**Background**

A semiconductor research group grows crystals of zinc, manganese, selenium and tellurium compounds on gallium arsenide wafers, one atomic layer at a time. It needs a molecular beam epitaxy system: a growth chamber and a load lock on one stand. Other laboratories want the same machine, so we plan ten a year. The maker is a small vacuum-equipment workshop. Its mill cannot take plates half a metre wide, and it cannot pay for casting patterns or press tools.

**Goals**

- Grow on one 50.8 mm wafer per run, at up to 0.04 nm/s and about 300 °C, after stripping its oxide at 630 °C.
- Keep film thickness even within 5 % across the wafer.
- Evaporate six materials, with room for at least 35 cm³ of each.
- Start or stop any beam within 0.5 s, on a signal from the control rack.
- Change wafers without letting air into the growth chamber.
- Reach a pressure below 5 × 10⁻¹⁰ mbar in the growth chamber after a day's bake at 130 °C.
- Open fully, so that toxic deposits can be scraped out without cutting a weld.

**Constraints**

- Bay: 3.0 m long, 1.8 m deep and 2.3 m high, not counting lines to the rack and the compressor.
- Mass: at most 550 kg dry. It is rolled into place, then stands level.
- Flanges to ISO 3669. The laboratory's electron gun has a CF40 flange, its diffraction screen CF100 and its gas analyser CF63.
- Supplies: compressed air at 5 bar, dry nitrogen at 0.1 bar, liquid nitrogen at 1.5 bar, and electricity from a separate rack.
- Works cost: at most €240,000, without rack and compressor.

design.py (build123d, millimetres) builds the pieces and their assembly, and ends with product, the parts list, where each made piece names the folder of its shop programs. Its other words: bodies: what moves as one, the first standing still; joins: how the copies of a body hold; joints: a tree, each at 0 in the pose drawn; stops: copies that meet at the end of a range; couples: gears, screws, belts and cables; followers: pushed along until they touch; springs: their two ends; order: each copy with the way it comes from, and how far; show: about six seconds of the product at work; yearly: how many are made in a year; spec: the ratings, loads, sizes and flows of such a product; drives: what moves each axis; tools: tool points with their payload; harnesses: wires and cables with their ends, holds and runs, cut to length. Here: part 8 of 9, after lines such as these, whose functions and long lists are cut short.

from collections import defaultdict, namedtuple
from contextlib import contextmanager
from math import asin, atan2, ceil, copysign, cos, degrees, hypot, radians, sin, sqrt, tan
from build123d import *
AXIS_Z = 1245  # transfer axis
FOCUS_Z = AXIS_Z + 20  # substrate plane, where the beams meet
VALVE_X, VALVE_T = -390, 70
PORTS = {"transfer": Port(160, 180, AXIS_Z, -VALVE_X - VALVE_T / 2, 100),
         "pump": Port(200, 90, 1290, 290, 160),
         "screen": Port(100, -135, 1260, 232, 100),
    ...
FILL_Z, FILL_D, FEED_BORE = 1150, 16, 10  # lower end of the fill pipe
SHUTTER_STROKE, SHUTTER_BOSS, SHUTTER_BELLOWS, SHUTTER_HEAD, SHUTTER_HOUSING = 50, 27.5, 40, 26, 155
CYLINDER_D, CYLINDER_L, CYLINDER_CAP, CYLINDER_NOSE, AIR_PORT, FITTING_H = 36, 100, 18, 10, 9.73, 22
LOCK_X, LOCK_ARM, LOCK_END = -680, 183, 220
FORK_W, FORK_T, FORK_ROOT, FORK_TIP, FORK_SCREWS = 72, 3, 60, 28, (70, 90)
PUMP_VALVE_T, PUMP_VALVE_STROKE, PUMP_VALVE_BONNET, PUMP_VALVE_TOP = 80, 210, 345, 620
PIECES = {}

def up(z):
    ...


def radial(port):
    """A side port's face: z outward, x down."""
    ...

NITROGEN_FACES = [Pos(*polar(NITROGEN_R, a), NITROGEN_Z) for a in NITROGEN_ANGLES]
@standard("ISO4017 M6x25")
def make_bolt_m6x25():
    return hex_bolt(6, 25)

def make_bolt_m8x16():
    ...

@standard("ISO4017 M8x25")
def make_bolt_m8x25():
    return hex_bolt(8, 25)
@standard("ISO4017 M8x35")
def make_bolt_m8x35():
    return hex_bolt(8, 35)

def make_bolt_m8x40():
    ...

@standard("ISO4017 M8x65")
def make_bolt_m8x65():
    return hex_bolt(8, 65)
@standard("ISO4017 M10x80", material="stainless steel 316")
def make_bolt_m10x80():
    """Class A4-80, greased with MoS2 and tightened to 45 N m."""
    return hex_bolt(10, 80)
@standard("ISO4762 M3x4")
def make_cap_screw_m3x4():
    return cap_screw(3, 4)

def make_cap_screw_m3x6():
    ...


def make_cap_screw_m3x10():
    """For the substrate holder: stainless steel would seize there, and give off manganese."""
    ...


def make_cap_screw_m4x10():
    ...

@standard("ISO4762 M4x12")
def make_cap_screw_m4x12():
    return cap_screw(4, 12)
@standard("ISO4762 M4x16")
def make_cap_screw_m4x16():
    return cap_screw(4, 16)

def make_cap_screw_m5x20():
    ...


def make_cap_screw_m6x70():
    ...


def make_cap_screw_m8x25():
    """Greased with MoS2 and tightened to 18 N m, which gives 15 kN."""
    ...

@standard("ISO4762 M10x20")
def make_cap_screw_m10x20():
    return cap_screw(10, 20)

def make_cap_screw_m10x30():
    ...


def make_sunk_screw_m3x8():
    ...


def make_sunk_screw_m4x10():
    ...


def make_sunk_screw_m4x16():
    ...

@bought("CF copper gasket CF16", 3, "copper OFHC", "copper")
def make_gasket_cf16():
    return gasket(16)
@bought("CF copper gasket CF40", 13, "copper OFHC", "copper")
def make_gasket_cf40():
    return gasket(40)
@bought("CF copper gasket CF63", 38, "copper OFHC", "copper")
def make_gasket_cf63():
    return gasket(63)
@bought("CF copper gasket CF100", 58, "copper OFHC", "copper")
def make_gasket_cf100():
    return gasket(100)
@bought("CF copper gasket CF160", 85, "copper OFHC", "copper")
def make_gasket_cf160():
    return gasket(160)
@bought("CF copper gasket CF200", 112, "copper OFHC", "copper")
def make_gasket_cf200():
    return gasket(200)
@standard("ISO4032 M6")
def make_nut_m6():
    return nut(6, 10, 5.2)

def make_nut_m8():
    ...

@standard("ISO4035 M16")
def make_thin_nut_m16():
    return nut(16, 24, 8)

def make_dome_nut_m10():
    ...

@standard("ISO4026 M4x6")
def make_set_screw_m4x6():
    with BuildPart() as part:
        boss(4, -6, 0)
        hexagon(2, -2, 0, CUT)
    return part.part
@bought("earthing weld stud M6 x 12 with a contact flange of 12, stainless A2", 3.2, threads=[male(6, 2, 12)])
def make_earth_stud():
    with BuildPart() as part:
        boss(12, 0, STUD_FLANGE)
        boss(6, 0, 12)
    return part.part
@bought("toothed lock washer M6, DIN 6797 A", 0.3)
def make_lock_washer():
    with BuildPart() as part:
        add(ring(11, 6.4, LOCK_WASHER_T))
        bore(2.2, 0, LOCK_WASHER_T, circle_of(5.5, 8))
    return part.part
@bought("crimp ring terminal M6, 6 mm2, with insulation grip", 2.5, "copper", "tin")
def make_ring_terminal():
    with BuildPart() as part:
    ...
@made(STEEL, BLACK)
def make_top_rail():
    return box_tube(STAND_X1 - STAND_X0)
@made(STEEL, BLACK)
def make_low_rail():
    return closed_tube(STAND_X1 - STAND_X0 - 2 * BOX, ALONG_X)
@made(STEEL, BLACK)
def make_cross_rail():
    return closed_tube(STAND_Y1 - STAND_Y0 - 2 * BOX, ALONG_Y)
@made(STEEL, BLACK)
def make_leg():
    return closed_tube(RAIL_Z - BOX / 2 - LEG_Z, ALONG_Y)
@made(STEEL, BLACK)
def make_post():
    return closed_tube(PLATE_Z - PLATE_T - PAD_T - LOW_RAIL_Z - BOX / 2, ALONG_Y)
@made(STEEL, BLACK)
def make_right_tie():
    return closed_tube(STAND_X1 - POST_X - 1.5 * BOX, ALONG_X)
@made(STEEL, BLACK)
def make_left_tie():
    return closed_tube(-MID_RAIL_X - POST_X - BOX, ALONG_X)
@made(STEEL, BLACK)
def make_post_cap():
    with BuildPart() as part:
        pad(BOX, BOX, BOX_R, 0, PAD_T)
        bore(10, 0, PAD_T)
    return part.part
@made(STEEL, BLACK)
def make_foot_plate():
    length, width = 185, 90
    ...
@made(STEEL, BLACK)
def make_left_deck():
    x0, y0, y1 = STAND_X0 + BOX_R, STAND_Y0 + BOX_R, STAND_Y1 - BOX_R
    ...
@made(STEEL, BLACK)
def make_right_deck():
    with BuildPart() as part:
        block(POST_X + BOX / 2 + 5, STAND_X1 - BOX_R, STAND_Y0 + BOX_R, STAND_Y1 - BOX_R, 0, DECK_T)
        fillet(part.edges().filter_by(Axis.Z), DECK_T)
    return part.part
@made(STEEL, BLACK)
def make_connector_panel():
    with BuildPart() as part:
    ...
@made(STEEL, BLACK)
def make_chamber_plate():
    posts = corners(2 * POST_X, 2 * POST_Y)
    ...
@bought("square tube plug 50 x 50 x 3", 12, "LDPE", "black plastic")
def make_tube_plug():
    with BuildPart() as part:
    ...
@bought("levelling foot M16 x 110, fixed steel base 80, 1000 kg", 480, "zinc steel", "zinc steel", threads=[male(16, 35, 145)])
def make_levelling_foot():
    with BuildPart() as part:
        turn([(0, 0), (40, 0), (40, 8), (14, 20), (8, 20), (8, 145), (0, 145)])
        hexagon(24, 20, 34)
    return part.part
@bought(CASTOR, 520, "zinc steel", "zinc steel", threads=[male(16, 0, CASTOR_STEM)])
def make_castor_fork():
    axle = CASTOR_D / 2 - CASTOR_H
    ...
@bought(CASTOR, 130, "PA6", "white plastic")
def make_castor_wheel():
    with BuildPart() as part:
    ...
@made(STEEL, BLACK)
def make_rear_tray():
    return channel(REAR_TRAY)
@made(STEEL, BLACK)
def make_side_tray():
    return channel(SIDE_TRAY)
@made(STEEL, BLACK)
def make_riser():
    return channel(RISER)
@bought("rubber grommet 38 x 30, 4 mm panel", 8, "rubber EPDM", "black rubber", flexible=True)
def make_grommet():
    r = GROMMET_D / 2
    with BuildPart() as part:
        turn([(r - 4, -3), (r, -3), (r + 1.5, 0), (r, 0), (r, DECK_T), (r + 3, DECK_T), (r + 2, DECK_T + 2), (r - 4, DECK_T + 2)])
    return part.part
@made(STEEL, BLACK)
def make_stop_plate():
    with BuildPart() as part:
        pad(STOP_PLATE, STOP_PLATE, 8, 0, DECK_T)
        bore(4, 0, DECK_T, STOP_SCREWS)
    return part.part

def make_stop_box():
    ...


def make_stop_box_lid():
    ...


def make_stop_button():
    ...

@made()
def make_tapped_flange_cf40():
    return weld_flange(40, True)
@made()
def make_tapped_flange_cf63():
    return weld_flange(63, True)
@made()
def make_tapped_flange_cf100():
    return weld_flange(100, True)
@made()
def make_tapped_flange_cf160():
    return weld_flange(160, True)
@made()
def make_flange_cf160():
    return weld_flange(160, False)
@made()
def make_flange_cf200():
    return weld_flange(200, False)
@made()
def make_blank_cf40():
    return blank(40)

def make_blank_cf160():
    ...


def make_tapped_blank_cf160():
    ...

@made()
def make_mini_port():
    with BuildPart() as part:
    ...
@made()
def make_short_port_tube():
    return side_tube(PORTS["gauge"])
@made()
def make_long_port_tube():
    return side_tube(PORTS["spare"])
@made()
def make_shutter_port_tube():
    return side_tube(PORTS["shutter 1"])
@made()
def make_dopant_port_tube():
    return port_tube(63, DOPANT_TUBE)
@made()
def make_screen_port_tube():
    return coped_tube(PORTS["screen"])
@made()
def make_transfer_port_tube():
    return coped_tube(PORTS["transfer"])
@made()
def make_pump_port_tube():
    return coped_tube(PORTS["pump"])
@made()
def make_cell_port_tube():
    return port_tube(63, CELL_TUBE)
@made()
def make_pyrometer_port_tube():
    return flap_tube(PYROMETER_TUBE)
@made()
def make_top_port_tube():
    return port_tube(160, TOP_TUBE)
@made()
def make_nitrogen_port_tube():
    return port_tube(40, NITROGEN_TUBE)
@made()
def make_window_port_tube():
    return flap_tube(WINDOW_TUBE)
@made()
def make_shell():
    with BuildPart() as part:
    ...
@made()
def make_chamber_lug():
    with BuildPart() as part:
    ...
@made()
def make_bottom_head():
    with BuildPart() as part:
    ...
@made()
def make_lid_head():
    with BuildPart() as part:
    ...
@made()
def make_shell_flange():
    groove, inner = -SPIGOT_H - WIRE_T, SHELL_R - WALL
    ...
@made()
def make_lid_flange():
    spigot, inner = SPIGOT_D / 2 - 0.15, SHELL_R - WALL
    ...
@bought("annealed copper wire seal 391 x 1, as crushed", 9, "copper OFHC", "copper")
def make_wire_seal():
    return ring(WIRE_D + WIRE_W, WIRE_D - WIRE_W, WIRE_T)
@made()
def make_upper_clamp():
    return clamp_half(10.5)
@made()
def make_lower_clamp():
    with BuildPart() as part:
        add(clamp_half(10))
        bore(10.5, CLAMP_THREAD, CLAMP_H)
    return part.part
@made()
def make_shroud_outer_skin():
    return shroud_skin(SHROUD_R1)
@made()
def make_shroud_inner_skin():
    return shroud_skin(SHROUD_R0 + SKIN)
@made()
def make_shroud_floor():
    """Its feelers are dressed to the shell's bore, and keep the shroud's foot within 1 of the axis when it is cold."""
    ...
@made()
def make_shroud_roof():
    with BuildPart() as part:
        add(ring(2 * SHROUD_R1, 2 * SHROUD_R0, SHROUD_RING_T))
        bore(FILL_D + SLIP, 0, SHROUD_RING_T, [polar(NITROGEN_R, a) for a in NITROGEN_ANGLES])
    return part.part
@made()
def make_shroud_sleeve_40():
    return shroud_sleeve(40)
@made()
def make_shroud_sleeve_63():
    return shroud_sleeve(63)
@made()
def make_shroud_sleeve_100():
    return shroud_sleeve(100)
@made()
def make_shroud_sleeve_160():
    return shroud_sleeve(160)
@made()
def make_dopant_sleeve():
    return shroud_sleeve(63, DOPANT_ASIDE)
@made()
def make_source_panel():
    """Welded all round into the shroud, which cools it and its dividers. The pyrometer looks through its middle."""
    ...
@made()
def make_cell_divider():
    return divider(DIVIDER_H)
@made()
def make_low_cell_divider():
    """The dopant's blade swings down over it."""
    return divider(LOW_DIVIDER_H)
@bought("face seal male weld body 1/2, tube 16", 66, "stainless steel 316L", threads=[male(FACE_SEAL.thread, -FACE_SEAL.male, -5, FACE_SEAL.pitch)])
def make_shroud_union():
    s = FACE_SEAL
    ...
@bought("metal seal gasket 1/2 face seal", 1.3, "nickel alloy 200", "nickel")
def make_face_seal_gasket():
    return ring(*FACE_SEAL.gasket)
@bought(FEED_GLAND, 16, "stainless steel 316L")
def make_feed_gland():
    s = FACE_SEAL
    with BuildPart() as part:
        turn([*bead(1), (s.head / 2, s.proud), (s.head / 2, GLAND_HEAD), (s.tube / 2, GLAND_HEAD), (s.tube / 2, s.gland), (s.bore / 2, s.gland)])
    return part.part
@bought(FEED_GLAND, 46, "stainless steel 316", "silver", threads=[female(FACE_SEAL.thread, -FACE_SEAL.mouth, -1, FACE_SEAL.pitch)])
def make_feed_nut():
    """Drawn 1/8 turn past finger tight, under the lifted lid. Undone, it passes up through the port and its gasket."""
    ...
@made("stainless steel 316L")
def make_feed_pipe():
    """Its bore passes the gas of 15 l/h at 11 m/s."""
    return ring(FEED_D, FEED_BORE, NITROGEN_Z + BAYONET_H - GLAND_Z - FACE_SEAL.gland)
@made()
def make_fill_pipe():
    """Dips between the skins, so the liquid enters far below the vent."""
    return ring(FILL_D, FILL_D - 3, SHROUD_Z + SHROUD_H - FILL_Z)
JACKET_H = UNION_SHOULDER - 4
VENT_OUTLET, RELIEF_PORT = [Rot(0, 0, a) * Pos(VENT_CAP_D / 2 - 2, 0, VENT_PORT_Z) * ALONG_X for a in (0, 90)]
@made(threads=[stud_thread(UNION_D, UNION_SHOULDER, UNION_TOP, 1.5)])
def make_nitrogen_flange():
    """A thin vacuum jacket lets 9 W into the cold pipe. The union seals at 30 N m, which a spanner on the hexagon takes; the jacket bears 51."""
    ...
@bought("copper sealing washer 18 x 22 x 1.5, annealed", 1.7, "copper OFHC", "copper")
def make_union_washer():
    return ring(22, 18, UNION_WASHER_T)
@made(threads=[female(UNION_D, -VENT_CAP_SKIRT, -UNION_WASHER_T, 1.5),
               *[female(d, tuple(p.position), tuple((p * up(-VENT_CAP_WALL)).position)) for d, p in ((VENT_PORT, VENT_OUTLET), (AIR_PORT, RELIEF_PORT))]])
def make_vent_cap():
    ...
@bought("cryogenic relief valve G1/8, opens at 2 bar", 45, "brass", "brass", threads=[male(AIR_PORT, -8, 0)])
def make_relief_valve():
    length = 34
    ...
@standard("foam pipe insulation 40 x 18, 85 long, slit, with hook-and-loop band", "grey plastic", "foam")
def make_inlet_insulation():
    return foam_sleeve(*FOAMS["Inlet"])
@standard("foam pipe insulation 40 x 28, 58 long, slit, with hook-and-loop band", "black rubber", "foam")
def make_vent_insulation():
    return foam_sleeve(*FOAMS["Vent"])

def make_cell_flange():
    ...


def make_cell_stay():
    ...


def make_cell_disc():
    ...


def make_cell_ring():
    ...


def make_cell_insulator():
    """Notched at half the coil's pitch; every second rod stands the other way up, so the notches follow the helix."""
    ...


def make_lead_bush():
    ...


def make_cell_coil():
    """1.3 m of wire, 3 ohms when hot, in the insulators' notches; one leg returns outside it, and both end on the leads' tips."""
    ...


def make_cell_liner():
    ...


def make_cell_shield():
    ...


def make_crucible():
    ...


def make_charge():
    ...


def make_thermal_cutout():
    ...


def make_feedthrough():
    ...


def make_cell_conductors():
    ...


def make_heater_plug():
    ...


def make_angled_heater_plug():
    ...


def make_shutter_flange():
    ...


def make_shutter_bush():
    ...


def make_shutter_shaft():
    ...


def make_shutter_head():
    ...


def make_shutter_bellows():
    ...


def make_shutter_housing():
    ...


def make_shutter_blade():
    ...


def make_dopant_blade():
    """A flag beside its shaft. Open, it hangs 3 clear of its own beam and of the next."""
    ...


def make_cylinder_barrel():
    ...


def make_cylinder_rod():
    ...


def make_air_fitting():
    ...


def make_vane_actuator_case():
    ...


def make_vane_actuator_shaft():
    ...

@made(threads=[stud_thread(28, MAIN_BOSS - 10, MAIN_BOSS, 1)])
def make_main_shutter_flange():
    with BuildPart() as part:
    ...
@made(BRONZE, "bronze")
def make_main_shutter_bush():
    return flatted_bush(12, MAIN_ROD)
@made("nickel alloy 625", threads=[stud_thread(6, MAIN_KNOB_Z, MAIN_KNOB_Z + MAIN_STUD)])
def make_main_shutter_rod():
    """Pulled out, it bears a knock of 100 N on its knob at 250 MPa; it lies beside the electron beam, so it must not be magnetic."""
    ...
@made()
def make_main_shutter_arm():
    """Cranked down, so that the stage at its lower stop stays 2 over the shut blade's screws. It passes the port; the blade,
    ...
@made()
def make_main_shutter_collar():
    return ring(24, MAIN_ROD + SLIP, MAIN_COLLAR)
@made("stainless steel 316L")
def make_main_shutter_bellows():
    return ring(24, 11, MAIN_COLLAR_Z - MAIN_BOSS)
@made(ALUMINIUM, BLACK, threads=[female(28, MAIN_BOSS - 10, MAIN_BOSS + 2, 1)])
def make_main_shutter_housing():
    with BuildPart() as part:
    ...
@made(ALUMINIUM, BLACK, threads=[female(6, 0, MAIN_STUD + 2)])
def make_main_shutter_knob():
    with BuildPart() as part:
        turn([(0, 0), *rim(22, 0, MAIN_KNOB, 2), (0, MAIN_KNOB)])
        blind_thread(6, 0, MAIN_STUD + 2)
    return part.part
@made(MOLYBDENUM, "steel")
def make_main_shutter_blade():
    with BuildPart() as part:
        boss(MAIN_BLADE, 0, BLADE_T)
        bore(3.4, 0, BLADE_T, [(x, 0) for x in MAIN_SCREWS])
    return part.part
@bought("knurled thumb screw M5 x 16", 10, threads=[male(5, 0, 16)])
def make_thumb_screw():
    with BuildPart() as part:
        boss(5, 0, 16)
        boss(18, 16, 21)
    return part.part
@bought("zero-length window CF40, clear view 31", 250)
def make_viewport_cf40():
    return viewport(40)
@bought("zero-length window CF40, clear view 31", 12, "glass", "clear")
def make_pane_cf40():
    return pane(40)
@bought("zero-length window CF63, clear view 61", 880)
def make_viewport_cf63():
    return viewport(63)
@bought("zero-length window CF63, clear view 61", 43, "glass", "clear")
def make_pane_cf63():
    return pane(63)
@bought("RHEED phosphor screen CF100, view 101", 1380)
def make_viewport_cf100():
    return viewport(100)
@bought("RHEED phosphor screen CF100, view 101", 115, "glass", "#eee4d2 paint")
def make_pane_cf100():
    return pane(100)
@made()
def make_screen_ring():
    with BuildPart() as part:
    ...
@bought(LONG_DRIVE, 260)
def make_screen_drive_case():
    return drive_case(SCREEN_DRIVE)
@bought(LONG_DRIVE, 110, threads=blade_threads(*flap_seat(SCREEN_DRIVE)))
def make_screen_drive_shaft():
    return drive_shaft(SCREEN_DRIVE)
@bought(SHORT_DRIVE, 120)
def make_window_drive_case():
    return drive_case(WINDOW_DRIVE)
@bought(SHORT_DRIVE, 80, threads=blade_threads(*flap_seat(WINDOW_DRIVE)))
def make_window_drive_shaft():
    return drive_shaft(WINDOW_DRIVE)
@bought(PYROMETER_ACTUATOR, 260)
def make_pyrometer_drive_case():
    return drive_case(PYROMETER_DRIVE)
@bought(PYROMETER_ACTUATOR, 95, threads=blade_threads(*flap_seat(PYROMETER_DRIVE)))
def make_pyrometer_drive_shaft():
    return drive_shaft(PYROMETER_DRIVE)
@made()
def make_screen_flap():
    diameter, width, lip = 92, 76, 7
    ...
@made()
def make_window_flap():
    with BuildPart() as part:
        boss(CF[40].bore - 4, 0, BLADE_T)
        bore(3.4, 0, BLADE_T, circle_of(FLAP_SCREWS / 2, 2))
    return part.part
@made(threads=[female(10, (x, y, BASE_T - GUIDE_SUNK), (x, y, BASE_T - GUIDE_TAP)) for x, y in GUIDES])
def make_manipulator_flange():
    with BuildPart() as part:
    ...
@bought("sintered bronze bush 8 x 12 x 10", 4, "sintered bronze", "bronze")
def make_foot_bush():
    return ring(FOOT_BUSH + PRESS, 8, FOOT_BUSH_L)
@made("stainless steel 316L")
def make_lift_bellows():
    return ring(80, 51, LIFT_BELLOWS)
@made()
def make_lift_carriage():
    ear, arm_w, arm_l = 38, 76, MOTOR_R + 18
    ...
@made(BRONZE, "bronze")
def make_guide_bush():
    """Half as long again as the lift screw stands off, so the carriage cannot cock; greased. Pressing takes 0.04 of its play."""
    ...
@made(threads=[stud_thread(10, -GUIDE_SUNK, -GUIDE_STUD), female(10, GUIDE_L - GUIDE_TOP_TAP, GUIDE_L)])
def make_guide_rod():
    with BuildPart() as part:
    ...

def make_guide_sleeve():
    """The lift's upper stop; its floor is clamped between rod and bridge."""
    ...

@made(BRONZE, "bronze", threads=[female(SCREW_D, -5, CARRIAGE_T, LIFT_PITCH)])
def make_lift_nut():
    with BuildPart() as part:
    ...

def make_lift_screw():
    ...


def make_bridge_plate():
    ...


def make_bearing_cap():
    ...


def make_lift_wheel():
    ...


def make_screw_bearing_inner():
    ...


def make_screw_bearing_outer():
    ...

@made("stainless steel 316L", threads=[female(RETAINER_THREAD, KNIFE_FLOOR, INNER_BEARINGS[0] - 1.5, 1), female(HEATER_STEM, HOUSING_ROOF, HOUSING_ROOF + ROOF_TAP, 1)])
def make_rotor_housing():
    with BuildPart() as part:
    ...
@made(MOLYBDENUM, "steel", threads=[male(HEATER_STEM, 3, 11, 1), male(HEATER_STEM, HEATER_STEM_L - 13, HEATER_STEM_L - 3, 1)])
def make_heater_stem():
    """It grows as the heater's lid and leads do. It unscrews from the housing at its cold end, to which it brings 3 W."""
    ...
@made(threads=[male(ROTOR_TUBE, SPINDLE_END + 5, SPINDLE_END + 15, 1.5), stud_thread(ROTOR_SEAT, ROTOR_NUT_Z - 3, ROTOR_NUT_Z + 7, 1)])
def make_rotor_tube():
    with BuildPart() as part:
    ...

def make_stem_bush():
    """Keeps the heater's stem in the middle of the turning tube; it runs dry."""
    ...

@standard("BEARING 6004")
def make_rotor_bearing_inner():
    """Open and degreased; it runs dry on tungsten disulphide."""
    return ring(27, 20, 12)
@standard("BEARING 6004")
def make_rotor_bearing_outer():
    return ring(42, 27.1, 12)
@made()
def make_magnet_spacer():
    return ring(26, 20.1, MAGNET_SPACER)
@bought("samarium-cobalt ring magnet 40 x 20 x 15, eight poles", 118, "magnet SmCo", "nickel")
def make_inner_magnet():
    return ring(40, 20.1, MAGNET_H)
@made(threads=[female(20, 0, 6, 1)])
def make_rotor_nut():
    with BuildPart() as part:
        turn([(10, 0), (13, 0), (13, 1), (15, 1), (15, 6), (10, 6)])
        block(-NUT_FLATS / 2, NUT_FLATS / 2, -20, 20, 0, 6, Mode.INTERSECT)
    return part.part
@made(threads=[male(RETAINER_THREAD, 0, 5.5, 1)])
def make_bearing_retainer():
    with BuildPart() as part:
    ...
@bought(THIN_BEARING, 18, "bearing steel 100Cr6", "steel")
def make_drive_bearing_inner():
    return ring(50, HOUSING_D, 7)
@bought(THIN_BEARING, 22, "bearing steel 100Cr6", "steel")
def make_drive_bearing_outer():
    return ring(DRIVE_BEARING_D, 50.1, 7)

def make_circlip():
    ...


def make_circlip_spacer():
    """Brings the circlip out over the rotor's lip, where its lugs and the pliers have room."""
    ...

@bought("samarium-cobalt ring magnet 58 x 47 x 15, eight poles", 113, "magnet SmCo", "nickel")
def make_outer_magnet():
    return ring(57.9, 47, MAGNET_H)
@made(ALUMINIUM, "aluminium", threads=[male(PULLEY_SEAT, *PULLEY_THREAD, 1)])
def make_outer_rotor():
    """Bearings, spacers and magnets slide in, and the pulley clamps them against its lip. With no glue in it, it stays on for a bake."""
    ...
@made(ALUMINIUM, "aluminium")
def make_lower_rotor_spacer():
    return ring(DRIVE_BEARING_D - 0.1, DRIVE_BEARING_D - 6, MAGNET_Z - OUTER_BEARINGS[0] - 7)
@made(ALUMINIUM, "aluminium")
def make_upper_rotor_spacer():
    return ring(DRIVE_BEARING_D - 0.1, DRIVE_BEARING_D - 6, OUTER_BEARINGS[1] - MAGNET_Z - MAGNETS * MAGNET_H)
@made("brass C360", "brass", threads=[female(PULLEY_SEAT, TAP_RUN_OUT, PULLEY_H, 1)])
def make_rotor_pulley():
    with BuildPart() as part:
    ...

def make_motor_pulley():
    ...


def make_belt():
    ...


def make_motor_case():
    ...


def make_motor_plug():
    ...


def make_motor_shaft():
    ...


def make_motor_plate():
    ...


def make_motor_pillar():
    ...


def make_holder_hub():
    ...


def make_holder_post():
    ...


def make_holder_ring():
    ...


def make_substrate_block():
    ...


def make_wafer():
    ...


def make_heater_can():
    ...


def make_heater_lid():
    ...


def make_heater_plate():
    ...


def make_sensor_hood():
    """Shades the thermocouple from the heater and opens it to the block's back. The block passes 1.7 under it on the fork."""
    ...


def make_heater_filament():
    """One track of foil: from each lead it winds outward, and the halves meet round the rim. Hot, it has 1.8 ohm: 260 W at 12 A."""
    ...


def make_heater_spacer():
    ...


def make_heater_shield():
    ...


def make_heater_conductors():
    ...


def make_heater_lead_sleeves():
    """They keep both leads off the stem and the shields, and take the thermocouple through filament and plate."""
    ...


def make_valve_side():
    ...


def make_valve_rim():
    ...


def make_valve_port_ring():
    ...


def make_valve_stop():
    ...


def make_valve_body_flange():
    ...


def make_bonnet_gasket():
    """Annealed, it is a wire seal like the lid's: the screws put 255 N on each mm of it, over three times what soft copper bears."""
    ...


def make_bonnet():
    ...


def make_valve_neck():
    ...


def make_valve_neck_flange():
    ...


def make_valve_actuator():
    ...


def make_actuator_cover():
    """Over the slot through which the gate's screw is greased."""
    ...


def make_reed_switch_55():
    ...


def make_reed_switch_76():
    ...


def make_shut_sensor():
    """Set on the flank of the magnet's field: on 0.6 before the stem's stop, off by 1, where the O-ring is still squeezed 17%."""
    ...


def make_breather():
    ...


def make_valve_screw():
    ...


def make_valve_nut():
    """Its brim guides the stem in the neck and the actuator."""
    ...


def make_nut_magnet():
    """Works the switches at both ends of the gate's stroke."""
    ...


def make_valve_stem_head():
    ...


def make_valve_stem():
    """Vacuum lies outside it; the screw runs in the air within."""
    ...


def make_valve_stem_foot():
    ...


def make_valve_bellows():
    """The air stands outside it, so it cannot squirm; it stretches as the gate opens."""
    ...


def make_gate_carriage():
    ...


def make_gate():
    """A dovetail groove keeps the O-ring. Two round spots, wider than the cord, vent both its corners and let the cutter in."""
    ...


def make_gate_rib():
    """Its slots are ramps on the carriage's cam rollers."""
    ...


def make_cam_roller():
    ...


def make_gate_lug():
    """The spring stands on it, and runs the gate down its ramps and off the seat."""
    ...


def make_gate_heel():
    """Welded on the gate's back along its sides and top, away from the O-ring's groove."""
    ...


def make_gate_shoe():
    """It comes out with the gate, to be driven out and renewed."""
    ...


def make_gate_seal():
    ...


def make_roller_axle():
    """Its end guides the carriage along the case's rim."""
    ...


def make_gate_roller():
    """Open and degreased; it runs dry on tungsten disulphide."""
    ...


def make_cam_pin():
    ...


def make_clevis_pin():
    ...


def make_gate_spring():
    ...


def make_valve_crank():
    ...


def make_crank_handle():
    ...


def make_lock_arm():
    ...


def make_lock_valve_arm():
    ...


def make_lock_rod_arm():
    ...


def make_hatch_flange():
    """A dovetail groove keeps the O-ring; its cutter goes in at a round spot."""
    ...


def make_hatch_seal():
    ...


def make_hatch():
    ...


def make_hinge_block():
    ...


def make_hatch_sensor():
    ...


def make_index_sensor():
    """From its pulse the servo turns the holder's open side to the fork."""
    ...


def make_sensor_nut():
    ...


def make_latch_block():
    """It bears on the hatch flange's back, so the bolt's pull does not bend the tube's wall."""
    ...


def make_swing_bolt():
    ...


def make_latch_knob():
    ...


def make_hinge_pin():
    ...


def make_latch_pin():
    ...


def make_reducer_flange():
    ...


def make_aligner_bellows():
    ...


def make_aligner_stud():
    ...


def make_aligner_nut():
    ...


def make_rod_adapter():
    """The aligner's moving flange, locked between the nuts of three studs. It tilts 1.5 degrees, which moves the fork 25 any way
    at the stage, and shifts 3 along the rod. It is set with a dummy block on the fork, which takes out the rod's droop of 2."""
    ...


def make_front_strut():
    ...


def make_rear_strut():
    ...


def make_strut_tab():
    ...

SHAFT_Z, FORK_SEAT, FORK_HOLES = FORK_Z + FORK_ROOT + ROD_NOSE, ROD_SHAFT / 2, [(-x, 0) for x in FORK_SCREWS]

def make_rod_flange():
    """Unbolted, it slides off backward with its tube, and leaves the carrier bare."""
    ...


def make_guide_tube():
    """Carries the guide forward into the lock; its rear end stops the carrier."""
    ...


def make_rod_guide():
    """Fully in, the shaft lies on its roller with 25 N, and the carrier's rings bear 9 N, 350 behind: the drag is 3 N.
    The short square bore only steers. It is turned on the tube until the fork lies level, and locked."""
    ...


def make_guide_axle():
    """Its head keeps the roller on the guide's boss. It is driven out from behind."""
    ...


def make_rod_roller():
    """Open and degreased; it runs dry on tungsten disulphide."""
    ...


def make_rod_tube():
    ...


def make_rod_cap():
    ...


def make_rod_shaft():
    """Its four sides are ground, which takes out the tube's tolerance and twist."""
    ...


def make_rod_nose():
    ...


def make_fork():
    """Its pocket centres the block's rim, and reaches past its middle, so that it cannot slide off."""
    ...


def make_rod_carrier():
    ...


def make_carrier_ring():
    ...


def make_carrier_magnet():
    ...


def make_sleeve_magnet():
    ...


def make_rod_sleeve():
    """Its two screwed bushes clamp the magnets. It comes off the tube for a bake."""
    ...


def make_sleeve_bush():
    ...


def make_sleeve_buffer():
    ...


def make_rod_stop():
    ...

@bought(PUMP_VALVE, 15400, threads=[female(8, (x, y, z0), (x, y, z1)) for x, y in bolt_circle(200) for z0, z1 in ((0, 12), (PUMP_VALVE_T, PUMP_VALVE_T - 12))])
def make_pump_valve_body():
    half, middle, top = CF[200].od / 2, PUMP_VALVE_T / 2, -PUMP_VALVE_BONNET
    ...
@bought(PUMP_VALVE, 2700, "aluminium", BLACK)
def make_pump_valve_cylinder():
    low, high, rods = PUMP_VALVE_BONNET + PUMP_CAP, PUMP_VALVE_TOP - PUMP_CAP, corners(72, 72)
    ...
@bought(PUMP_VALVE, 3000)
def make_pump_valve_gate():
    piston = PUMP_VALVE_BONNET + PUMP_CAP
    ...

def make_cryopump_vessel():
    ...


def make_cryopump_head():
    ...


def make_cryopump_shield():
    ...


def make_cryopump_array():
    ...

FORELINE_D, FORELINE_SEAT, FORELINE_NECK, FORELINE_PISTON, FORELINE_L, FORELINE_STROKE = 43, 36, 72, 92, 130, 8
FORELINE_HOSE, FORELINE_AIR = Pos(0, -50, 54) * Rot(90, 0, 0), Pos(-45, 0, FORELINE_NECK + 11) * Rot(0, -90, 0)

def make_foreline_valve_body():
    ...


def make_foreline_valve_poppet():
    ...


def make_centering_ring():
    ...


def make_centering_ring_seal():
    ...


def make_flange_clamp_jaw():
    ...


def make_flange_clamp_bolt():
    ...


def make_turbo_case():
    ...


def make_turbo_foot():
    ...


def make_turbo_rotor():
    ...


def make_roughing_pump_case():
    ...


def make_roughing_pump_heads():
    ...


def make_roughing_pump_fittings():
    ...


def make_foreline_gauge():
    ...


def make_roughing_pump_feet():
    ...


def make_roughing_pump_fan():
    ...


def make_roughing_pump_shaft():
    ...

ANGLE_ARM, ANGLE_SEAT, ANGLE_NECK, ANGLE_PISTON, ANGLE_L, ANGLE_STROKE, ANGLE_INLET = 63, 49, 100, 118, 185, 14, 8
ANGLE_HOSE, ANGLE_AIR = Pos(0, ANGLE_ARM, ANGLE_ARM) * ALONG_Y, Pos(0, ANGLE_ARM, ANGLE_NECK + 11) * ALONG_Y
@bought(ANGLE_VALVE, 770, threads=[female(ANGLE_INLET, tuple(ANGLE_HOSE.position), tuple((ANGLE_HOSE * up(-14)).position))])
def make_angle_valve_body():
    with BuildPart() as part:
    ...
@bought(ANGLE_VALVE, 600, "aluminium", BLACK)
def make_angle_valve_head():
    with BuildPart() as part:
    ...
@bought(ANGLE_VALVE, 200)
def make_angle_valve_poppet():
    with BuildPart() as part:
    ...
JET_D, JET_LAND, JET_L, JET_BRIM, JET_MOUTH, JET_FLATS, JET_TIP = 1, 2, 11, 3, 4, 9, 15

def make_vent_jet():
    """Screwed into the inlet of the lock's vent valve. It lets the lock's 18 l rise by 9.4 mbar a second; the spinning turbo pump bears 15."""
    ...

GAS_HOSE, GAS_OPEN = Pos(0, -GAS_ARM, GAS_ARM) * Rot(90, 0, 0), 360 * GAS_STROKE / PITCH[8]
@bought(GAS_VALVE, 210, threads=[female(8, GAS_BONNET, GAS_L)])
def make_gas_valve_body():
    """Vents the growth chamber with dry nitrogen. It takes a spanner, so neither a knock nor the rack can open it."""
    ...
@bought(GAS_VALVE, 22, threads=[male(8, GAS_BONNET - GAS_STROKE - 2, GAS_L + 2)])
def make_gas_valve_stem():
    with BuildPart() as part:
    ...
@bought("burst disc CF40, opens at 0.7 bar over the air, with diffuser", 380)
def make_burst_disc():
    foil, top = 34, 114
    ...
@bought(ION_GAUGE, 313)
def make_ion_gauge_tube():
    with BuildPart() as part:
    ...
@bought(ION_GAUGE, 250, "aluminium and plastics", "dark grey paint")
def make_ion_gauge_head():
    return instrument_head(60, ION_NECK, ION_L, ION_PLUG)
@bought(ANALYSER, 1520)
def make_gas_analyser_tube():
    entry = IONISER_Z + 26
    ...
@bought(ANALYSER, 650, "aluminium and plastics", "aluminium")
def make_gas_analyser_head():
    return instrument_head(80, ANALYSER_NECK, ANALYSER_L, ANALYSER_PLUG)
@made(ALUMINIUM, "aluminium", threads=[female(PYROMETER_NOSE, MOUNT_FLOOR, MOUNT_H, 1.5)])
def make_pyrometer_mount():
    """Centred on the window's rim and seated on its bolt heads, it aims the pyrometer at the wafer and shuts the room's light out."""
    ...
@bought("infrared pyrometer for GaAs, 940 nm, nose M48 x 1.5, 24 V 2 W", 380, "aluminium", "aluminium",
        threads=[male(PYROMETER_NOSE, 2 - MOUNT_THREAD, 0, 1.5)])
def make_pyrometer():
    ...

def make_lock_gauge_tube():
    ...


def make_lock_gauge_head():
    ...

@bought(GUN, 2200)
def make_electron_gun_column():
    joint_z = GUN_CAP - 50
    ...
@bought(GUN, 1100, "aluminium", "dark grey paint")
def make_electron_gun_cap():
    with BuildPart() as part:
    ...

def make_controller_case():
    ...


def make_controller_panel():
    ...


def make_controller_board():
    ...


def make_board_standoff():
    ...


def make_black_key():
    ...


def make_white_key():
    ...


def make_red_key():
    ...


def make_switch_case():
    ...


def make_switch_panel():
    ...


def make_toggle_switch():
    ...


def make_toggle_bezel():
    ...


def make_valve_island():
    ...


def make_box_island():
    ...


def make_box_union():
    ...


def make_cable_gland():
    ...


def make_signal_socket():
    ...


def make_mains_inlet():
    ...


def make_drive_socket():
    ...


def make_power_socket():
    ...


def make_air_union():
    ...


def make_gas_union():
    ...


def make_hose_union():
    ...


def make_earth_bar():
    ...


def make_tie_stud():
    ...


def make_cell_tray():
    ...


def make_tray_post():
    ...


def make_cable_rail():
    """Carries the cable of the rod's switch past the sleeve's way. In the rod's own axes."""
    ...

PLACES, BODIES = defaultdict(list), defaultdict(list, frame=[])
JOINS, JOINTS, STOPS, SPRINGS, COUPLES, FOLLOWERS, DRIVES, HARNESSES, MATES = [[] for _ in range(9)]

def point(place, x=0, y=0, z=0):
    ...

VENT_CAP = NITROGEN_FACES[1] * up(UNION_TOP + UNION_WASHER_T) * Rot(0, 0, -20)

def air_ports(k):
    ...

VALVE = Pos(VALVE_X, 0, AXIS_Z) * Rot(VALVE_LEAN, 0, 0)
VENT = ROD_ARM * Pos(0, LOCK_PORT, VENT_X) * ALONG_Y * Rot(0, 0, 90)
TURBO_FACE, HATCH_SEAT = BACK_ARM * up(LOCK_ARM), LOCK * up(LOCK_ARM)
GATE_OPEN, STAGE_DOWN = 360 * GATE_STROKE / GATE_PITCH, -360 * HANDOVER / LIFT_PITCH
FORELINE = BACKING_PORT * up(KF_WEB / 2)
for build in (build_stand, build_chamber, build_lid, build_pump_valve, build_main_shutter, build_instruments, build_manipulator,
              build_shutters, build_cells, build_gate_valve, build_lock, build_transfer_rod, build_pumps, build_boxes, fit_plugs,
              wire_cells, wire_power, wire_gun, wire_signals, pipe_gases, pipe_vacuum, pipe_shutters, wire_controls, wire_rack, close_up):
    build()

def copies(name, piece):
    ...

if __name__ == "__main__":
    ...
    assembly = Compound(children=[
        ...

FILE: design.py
        *copies("Circlip spacer", make_circlip_spacer()),  # Circlip spacer
        *copies("Circlip", make_circlip()),  # Circlip
        *copies("Feedthrough", make_feedthrough()),  # Feedthrough
        *copies("Heater conductors", make_heater_conductors()),  # Heater conductors
        *copies("Heater lead sleeves", make_heater_lead_sleeves()),  # Heater lead sleeves
        *copies("Heater plug", make_heater_plug()),  # Heater plug
        *copies("Stem bush", make_stem_bush()),  # Stem bush
        *copies("Holder hub", make_holder_hub()),  # Holder hub
        *copies("Heater lid", make_heater_lid()),  # Heater lid
        *copies("Heater spacer", make_heater_spacer()),  # Heater spacer
        *copies("Heater shield", make_heater_shield()),  # Heater shield
        *copies("Heater filament", make_heater_filament()),  # Heater filament
        *copies("Heater plate", make_heater_plate()),  # Heater plate
        *copies("Sensor hood", make_sensor_hood()),  # Sensor hood
        *copies("Heater can", make_heater_can()),  # Heater can
        *copies("Holder ring", make_holder_ring()),  # Holder ring
        *copies("Holder post", make_holder_post()),  # Holder post
        *copies("Sunk screw M3x8", make_sunk_screw_m3x8()),  # Sunk screw M3x8
        *copies("Substrate block", make_substrate_block()),  # Substrate block
        *copies("Wafer", make_wafer()),  # Wafer
        *copies("Cap screw M3x10", make_cap_screw_m3x10()),  # Cap screw M3x10
        *copies("Motor pillar", make_motor_pillar()),  # Motor pillar
        *copies("Motor plate", make_motor_plate()),  # Motor plate
        *copies("Motor case", make_motor_case()),  # Motor case
        *copies("Motor shaft", make_motor_shaft()),  # Motor shaft
        *copies("Cap screw M4x10", make_cap_screw_m4x10()),  # Cap screw M4x10
        *copies("Motor pulley", make_motor_pulley()),  # Motor pulley
        *copies("Index sensor", make_index_sensor()),  # Index sensor
        *copies("Sensor nut", make_sensor_nut()),  # Sensor nut
        *copies("Cap screw M6x70", make_cap_screw_m6x70()),  # Cap screw M6x70
        *copies("Belt", make_belt()),  # Belt
        *copies("Lift screw", make_lift_screw()),  # Lift screw
        *copies("Guide sleeve", make_guide_sleeve()),  # Guide sleeve
        *copies("Bridge plate", make_bridge_plate()),  # Bridge plate
        *copies("Cap screw M10x30", make_cap_screw_m10x30()),  # Cap screw M10x30
        *copies("Screw bearing inner", make_screw_bearing_inner()),  # Screw bearing inner
        *copies("Screw bearing outer", make_screw_bearing_outer()),  # Screw bearing outer
        *copies("Bearing cap", make_bearing_cap()),  # Bearing cap
        *copies("Sunk screw M4x16", make_sunk_screw_m4x16()),  # Sunk screw M4x16
        *copies("Lift wheel", make_lift_wheel()),  # Lift wheel
        *copies("Dome nut M10", make_dome_nut_m10()),  # Dome nut M10
        *copies("Bolt M8x40", make_bolt_m8x40()),  # Bolt M8x40
        *copies("Shutter flange", make_shutter_flange()),  # Shutter flange
        *copies("Shutter bellows", make_shutter_bellows()),  # Shutter bellows
        *copies("Shutter bush", make_shutter_bush()),  # Shutter bush
        *copies("Shutter shaft", make_shutter_shaft()),  # Shutter shaft
        *copies("Shutter head", make_shutter_head()),  # Shutter head
        *copies("Shutter housing", make_shutter_housing()),  # Shutter housing
        *copies("Cylinder barrel", make_cylinder_barrel()),  # Cylinder barrel
        *copies("Cylinder rod", make_cylinder_rod()),  # Cylinder rod
        *copies("Air fitting", make_air_fitting()),  # Air fitting
        *copies("Shutter blade", make_shutter_blade()),  # Shutter blade
        *copies("Vane actuator case", make_vane_actuator_case()),  # Vane actuator case
        *copies("Vane actuator shaft", make_vane_actuator_shaft()),  # Vane actuator shaft
        *copies("Dopant blade", make_dopant_blade()),  # Dopant blade
        *copies("Cell flange", make_cell_flange()),  # Cell flange
        *copies("Cell stay", make_cell_stay()),  # Cell stay
        *copies("Cell disc", make_cell_disc()),  # Cell disc
        *copies("Lead bush", make_lead_bush()),  # Lead bush
        *copies("Cell conductors", make_cell_conductors()),  # Cell conductors
        *copies("Cell insulator", make_cell_insulator()),  # Cell insulator
        *copies("Cell coil", make_cell_coil()),  # Cell coil
        *copies("Cell liner", make_cell_liner()),  # Cell liner
        *copies("Cell ring", make_cell_ring()),  # Cell ring
        *copies("Cell shield", make_cell_shield()),  # Cell shield
        *copies("Crucible", make_crucible()),  # Crucible
        *copies("Charge", make_charge()),  # Charge
        *copies("Thermal cutout", make_thermal_cutout()),  # Thermal cutout
        *copies("Valve rim", make_valve_rim()),  # Valve rim
        *copies("Valve stop", make_valve_stop()),  # Valve stop
        *copies("Valve side", make_valve_side()),  # Valve side
        *copies("Valve port ring", make_valve_port_ring()),  # Valve port ring
        *copies("Valve body flange", make_valve_body_flange()),  # Valve body flange
        *copies("Bonnet gasket", make_bonnet_gasket()),  # Bonnet gasket
        *copies("Bonnet", make_bonnet()),  # Bonnet
        *copies("Valve bellows", make_valve_bellows()),  # Valve bellows
        *copies("Valve stem", make_valve_stem()),  # Valve stem
        *copies("Valve stem foot", make_valve_stem_foot()),  # Valve stem foot
        *copies("Valve stem head", make_valve_stem_head()),  # Valve stem head
        *copies("Valve nut", make_valve_nut()),  # Valve nut
        *copies("Nut magnet", make_nut_magnet()),  # Nut magnet
        *copies("Valve neck", make_valve_neck()),  # Valve neck
        *copies("Valve neck flange", make_valve_neck_flange()),  # Valve neck flange
        *copies("Gate", make_gate()),  # Gate
        *copies("Gate lug", make_gate_lug()),  # Gate lug
        *copies("Gate heel", make_gate_heel()),  # Gate heel
        *copies("Gate shoe", make_gate_shoe()),  # Gate shoe
        *copies("Gate rib", make_gate_rib()),  # Gate rib
        *copies("Cam roller", make_cam_roller()),  # Cam roller
        *copies("Gate carriage", make_gate_carriage()),  # Gate carriage
        *copies("Cam pin", make_cam_pin()),  # Cam pin
        *copies("Roller axle", make_roller_axle()),  # Roller axle
        *copies("Gate roller", make_gate_roller()),  # Gate roller
        *copies("Gate spring", make_gate_spring()),  # Gate spring
        *copies("Gate seal", make_gate_seal()),  # Gate seal
        *copies("Clevis pin", make_clevis_pin()),  # Clevis pin
        *copies("Cap screw M8x25", make_cap_screw_m8x25()),  # Cap screw M8x25
        *copies("Valve screw", make_valve_screw()),  # Valve screw
        *copies("Valve actuator", make_valve_actuator()),  # Valve actuator
        *copies("Cap screw M5x20", make_cap_screw_m5x20()),  # Cap screw M5x20
        *copies("Breather", make_breather()),  # Breather
        *copies("Actuator cover", make_actuator_cover()),  # Actuator cover
        *copies("Sunk screw M4x10", make_sunk_screw_m4x10()),  # Sunk screw M4x10
        *copies("Shut sensor", make_shut_sensor()),  # Shut sensor
        *copies("Reed switch 76", make_reed_switch_76()),  # Reed switch 76
        *copies("Valve crank", make_valve_crank()),  # Valve crank
        *copies("Crank handle", make_crank_handle()),  # Crank handle
        *copies("Lock valve arm", make_lock_valve_arm()),  # Lock valve arm
        *copies("Lock arm", make_lock_arm()),  # Lock arm
        *copies("Lock rod arm", make_lock_rod_arm()),  # Lock rod arm
        *copies("Hatch flange", make_hatch_flange()),  # Hatch flange

        *copies("Hinge block", make_hinge_block()),  # Hinge block
        *copies("Latch block", make_latch_block()),  # Latch block
        *copies("Hatch sensor", make_hatch_sensor()),  # Hatch sensor
        *copies("Blank CF160", make_blank_cf160()),  # Blank CF160
        *copies("Tapped blank CF160", make_tapped_blank_cf160()),  # Tapped blank CF160
        *copies("Front strut", make_front_strut()),  # Front strut
        *copies("Strut tab", make_strut_tab()),  # Strut tab
        *copies("Bolt M8x16", make_bolt_m8x16()),  # Bolt M8x16
        *copies("Nut M8", make_nut_m8()),  # Nut M8
        *copies("Rear strut", make_rear_strut()),  # Rear strut
        *copies("Lock gauge tube", make_lock_gauge_tube()),  # Lock gauge tube
        *copies("Lock gauge head", make_lock_gauge_head()),  # Lock gauge head
        *copies("Vent jet", make_vent_jet()),  # Vent jet
        *copies("Hatch seal", make_hatch_seal()),  # Hatch seal
        *copies("Hatch", make_hatch()),  # Hatch
        *copies("Hinge pin", make_hinge_pin()),  # Hinge pin
        *copies("Swing bolt", make_swing_bolt()),  # Swing bolt
        *copies("Latch pin", make_latch_pin()),  # Latch pin
        *copies("Latch knob", make_latch_knob()),  # Latch knob
        *copies("Rod adapter", make_rod_adapter()),  # Rod adapter
        *copies("Guide tube", make_guide_tube()),  # Guide tube
        *copies("Aligner bellows", make_aligner_bellows()),  # Aligner bellows
        *copies("Reducer flange", make_reducer_flange()),  # Reducer flange
        *copies("Aligner stud", make_aligner_stud()),  # Aligner stud
        *copies("Aligner nut", make_aligner_nut()),  # Aligner nut
        *copies("Rod guide", make_rod_guide()),  # Rod guide
        *copies("Rod roller", make_rod_roller()),  # Rod roller
        *copies("Guide axle", make_guide_axle()),  # Guide axle
        *copies("Rod shaft", make_rod_shaft()),  # Rod shaft
        *copies("Rod nose", make_rod_nose()),  # Rod nose
        *copies("Rod carrier", make_rod_carrier()),  # Rod carrier
        *copies("Carrier ring", make_carrier_ring()),  # Carrier ring
        *copies("Carrier magnet", make_carrier_magnet()),  # Carrier magnet
        *copies("Rod flange", make_rod_flange()),  # Rod flange
        *copies("Rod tube", make_rod_tube()),  # Rod tube
        *copies("Rod cap", make_rod_cap()),  # Rod cap
        *copies("Fork", make_fork()),  # Fork
        *copies("Rod sleeve", make_rod_sleeve()),  # Rod sleeve
        *copies("Sleeve buffer", make_sleeve_buffer()),  # Sleeve buffer
        *copies("Sleeve magnet", make_sleeve_magnet()),  # Sleeve magnet
        *copies("Sleeve bush", make_sleeve_bush()),  # Sleeve bush
        *copies("Rod stop", make_rod_stop()),  # Rod stop
        *copies("Reed switch 55", make_reed_switch_55()),  # Reed switch 55
        *copies("Cryopump vessel", make_cryopump_vessel()),  # Cryopump vessel
        *copies("Cryopump head", make_cryopump_head()),  # Cryopump head
        *copies("Cryopump shield", make_cryopump_shield()),  # Cryopump shield
        *copies("Cryopump array", make_cryopump_array()),  # Cryopump array
        *copies("Turbo case", make_turbo_case()),  # Turbo case
        *copies("Turbo foot", make_turbo_foot()),  # Turbo foot
        *copies("Turbo rotor", make_turbo_rotor()),  # Turbo rotor
        *copies("Centering ring", make_centering_ring()),  # Centering ring
        *copies("Centering ring seal", make_centering_ring_seal()),  # Centering ring seal
        *copies("Foreline valve body", make_foreline_valve_body()),  # Foreline valve body
        *copies("Foreline valve poppet", make_foreline_valve_poppet()),  # Foreline valve poppet
        *copies("Flange clamp jaw", make_flange_clamp_jaw()),  # Flange clamp jaw
        *copies("Flange clamp bolt", make_flange_clamp_bolt()),  # Flange clamp bolt
        *copies("Roughing pump case", make_roughing_pump_case()),  # Roughing pump case
        *copies("Roughing pump feet", make_roughing_pump_feet()),  # Roughing pump feet
        *copies("Roughing pump heads", make_roughing_pump_heads()),  # Roughing pump heads
        *copies("Roughing pump fittings", make_roughing_pump_fittings()),  # Roughing pump fittings
        *copies("Roughing pump fan", make_roughing_pump_fan()),  # Roughing pump fan
        *copies("Roughing pump shaft", make_roughing_pump_shaft()),  # Roughing pump shaft
        *copies("Foreline gauge", make_foreline_gauge()),  # Foreline gauge
        *copies("Controller case", make_controller_case()),  # Controller case
        *copies("Cable gland", make_cable_gland()),  # Cable gland
        *copies("Controller panel", make_controller_panel()),  # Controller panel
        *copies("Black key", make_black_key()),  # Black key
        *copies("White key", make_white_key()),  # White key
        *copies("Red key", make_red_key()),  # Red key
        *copies("Board standoff", make_board_standoff()),  # Board standoff
        *copies("Cap screw M3x6", make_cap_screw_m3x6()),  # Cap screw M3x6
        *copies("Controller board", make_controller_board()),  # Controller board
        *copies("Switch case", make_switch_case()),  # Switch case
        *copies("Valve island", make_valve_island()),  # Valve island
        *copies("Switch panel", make_switch_panel()),  # Switch panel
        *copies("Toggle switch", make_toggle_switch()),  # Toggle switch
        *copies("Toggle bezel", make_toggle_bezel()),  # Toggle bezel
        *copies("Stop box", make_stop_box()),  # Stop box
        *copies("Stop box lid", make_stop_box_lid()),  # Stop box lid
        *copies("Stop button", make_stop_button()),  # Stop button
        *copies("Box island", make_box_island()),  # Box island
        *copies("Box union", make_box_union()),  # Box union
        *copies("Signal socket", make_signal_socket()),  # Signal socket
        *copies("Mains inlet", make_mains_inlet()),  # Mains inlet
        *copies("Drive socket", make_drive_socket()),  # Drive socket
        *copies("Power socket", make_power_socket()),  # Power socket
        *copies("Air union", make_air_union()),  # Air union
        *copies("Gas union", make_gas_union()),  # Gas union
        *copies("Hose union", make_hose_union()),  # Hose union
        *copies("Earth bar", make_earth_bar()),  # Earth bar
        *copies("Tie stud", make_tie_stud()),  # Tie stud
        *copies("Cell tray", make_cell_tray()),  # Cell tray
        *copies("Tray post", make_tray_post()),  # Tray post
        *copies("Cable rail", make_cable_rail()),  # Cable rail
        *copies("Angled heater plug", make_angled_heater_plug()),  # Angled heater plug
        *copies("Motor plug", make_motor_plug()),  # Motor plug
    ])


def flow(of, bar, bore_d, inlet, outlet, valve=None, opened=0):
    return {"of": of, "bar": bar, "bore": bore_d, "in": point(inlet), "out": point(outlet), **({"open": {valve: opened}, "shut": {valve: 0}} if valve else {})}


SHUTTERS = [f"shutter {k}" for k in range(1, 6)]
FLOWS = [flow("liquid nitrogen", 1.5, FEED_BORE, NITROGEN_FACES[0] * up(JACKET_H), VENT_CAP * VENT_OUTLET * up(-4)),
         flow("nitrogen gas", 0.1, JET_D, VENT * ANGLE_HOSE * up(-4), VENT * up(-30), "vent valve", ANGLE_STROKE),
         flow("nitrogen gas", 0.1, 3, *[radial(PORTS["gas inlet"]) * place for place in (GAS_HOSE * up(-4), up(-20))], "chamber vent", GAS_OPEN),
         flow("air", 1, 7, *[radial(PORTS["roughing"]) * place for place in (up(-30), ANGLE_HOSE * up(-4))], "roughing valve", ANGLE_STROKE),
         flow("air", 1, 140, *[radial(PORTS["pump"]) * up(z) for z in (5, PUMP_VALVE_T - 5)], "pump gate", PUMP_VALVE_STROKE),
         flow("air", 1, 90, *[VALVE * Pos(side * (VALVE_T / 2 - 5), 0, 0) for side in (-1, 1)], "gate crank", GATE_OPEN),
         flow("air", 1, 7, TURBO_FACE * Pos(-40, 0, 5), FORELINE * FORELINE_HOSE * up(-4), "foreline valve", FORELINE_STROKE),
         flow("air", 5, 2, air_ports(1)[1] * up(FITTING_H - 2), radial(PORTS["shutter 1"]) * up(SHUTTER_HOUSING + CYLINDER_L / 2))]
product = {
    "name": "Molecular beam epitaxy system",
    "yearly": 10,

    "pieces": PIECES,
    "bodies": dict(BODIES),
    # Threads in air that turn or shake (set screws, dome nuts, handles, motor screws, cylinder rods, the aligner's studs) take thread locker.
    # Welds are MIG on the stand, TIG on stainless, micro-plasma on the bellows, and resistance spots on the heaters' foils and wire.
    "joins": JOINS,
    "joints": JOINTS,
    "stops": STOPS,
    "couples": COUPLES,
    "followers": FOLLOWERS,
    "springs": SPRINGS,
    "drives": DRIVES,
    "tools": [{"on": "Holder ring-1", "at": [0, 0, FOCUS_Z], "payload_kg": 0.3}, {"on": "Fork-1", "at": [LOCK_X, 0, AXIS_Z + FORK_SEAT + FORK_T], "payload_kg": 0.3}],
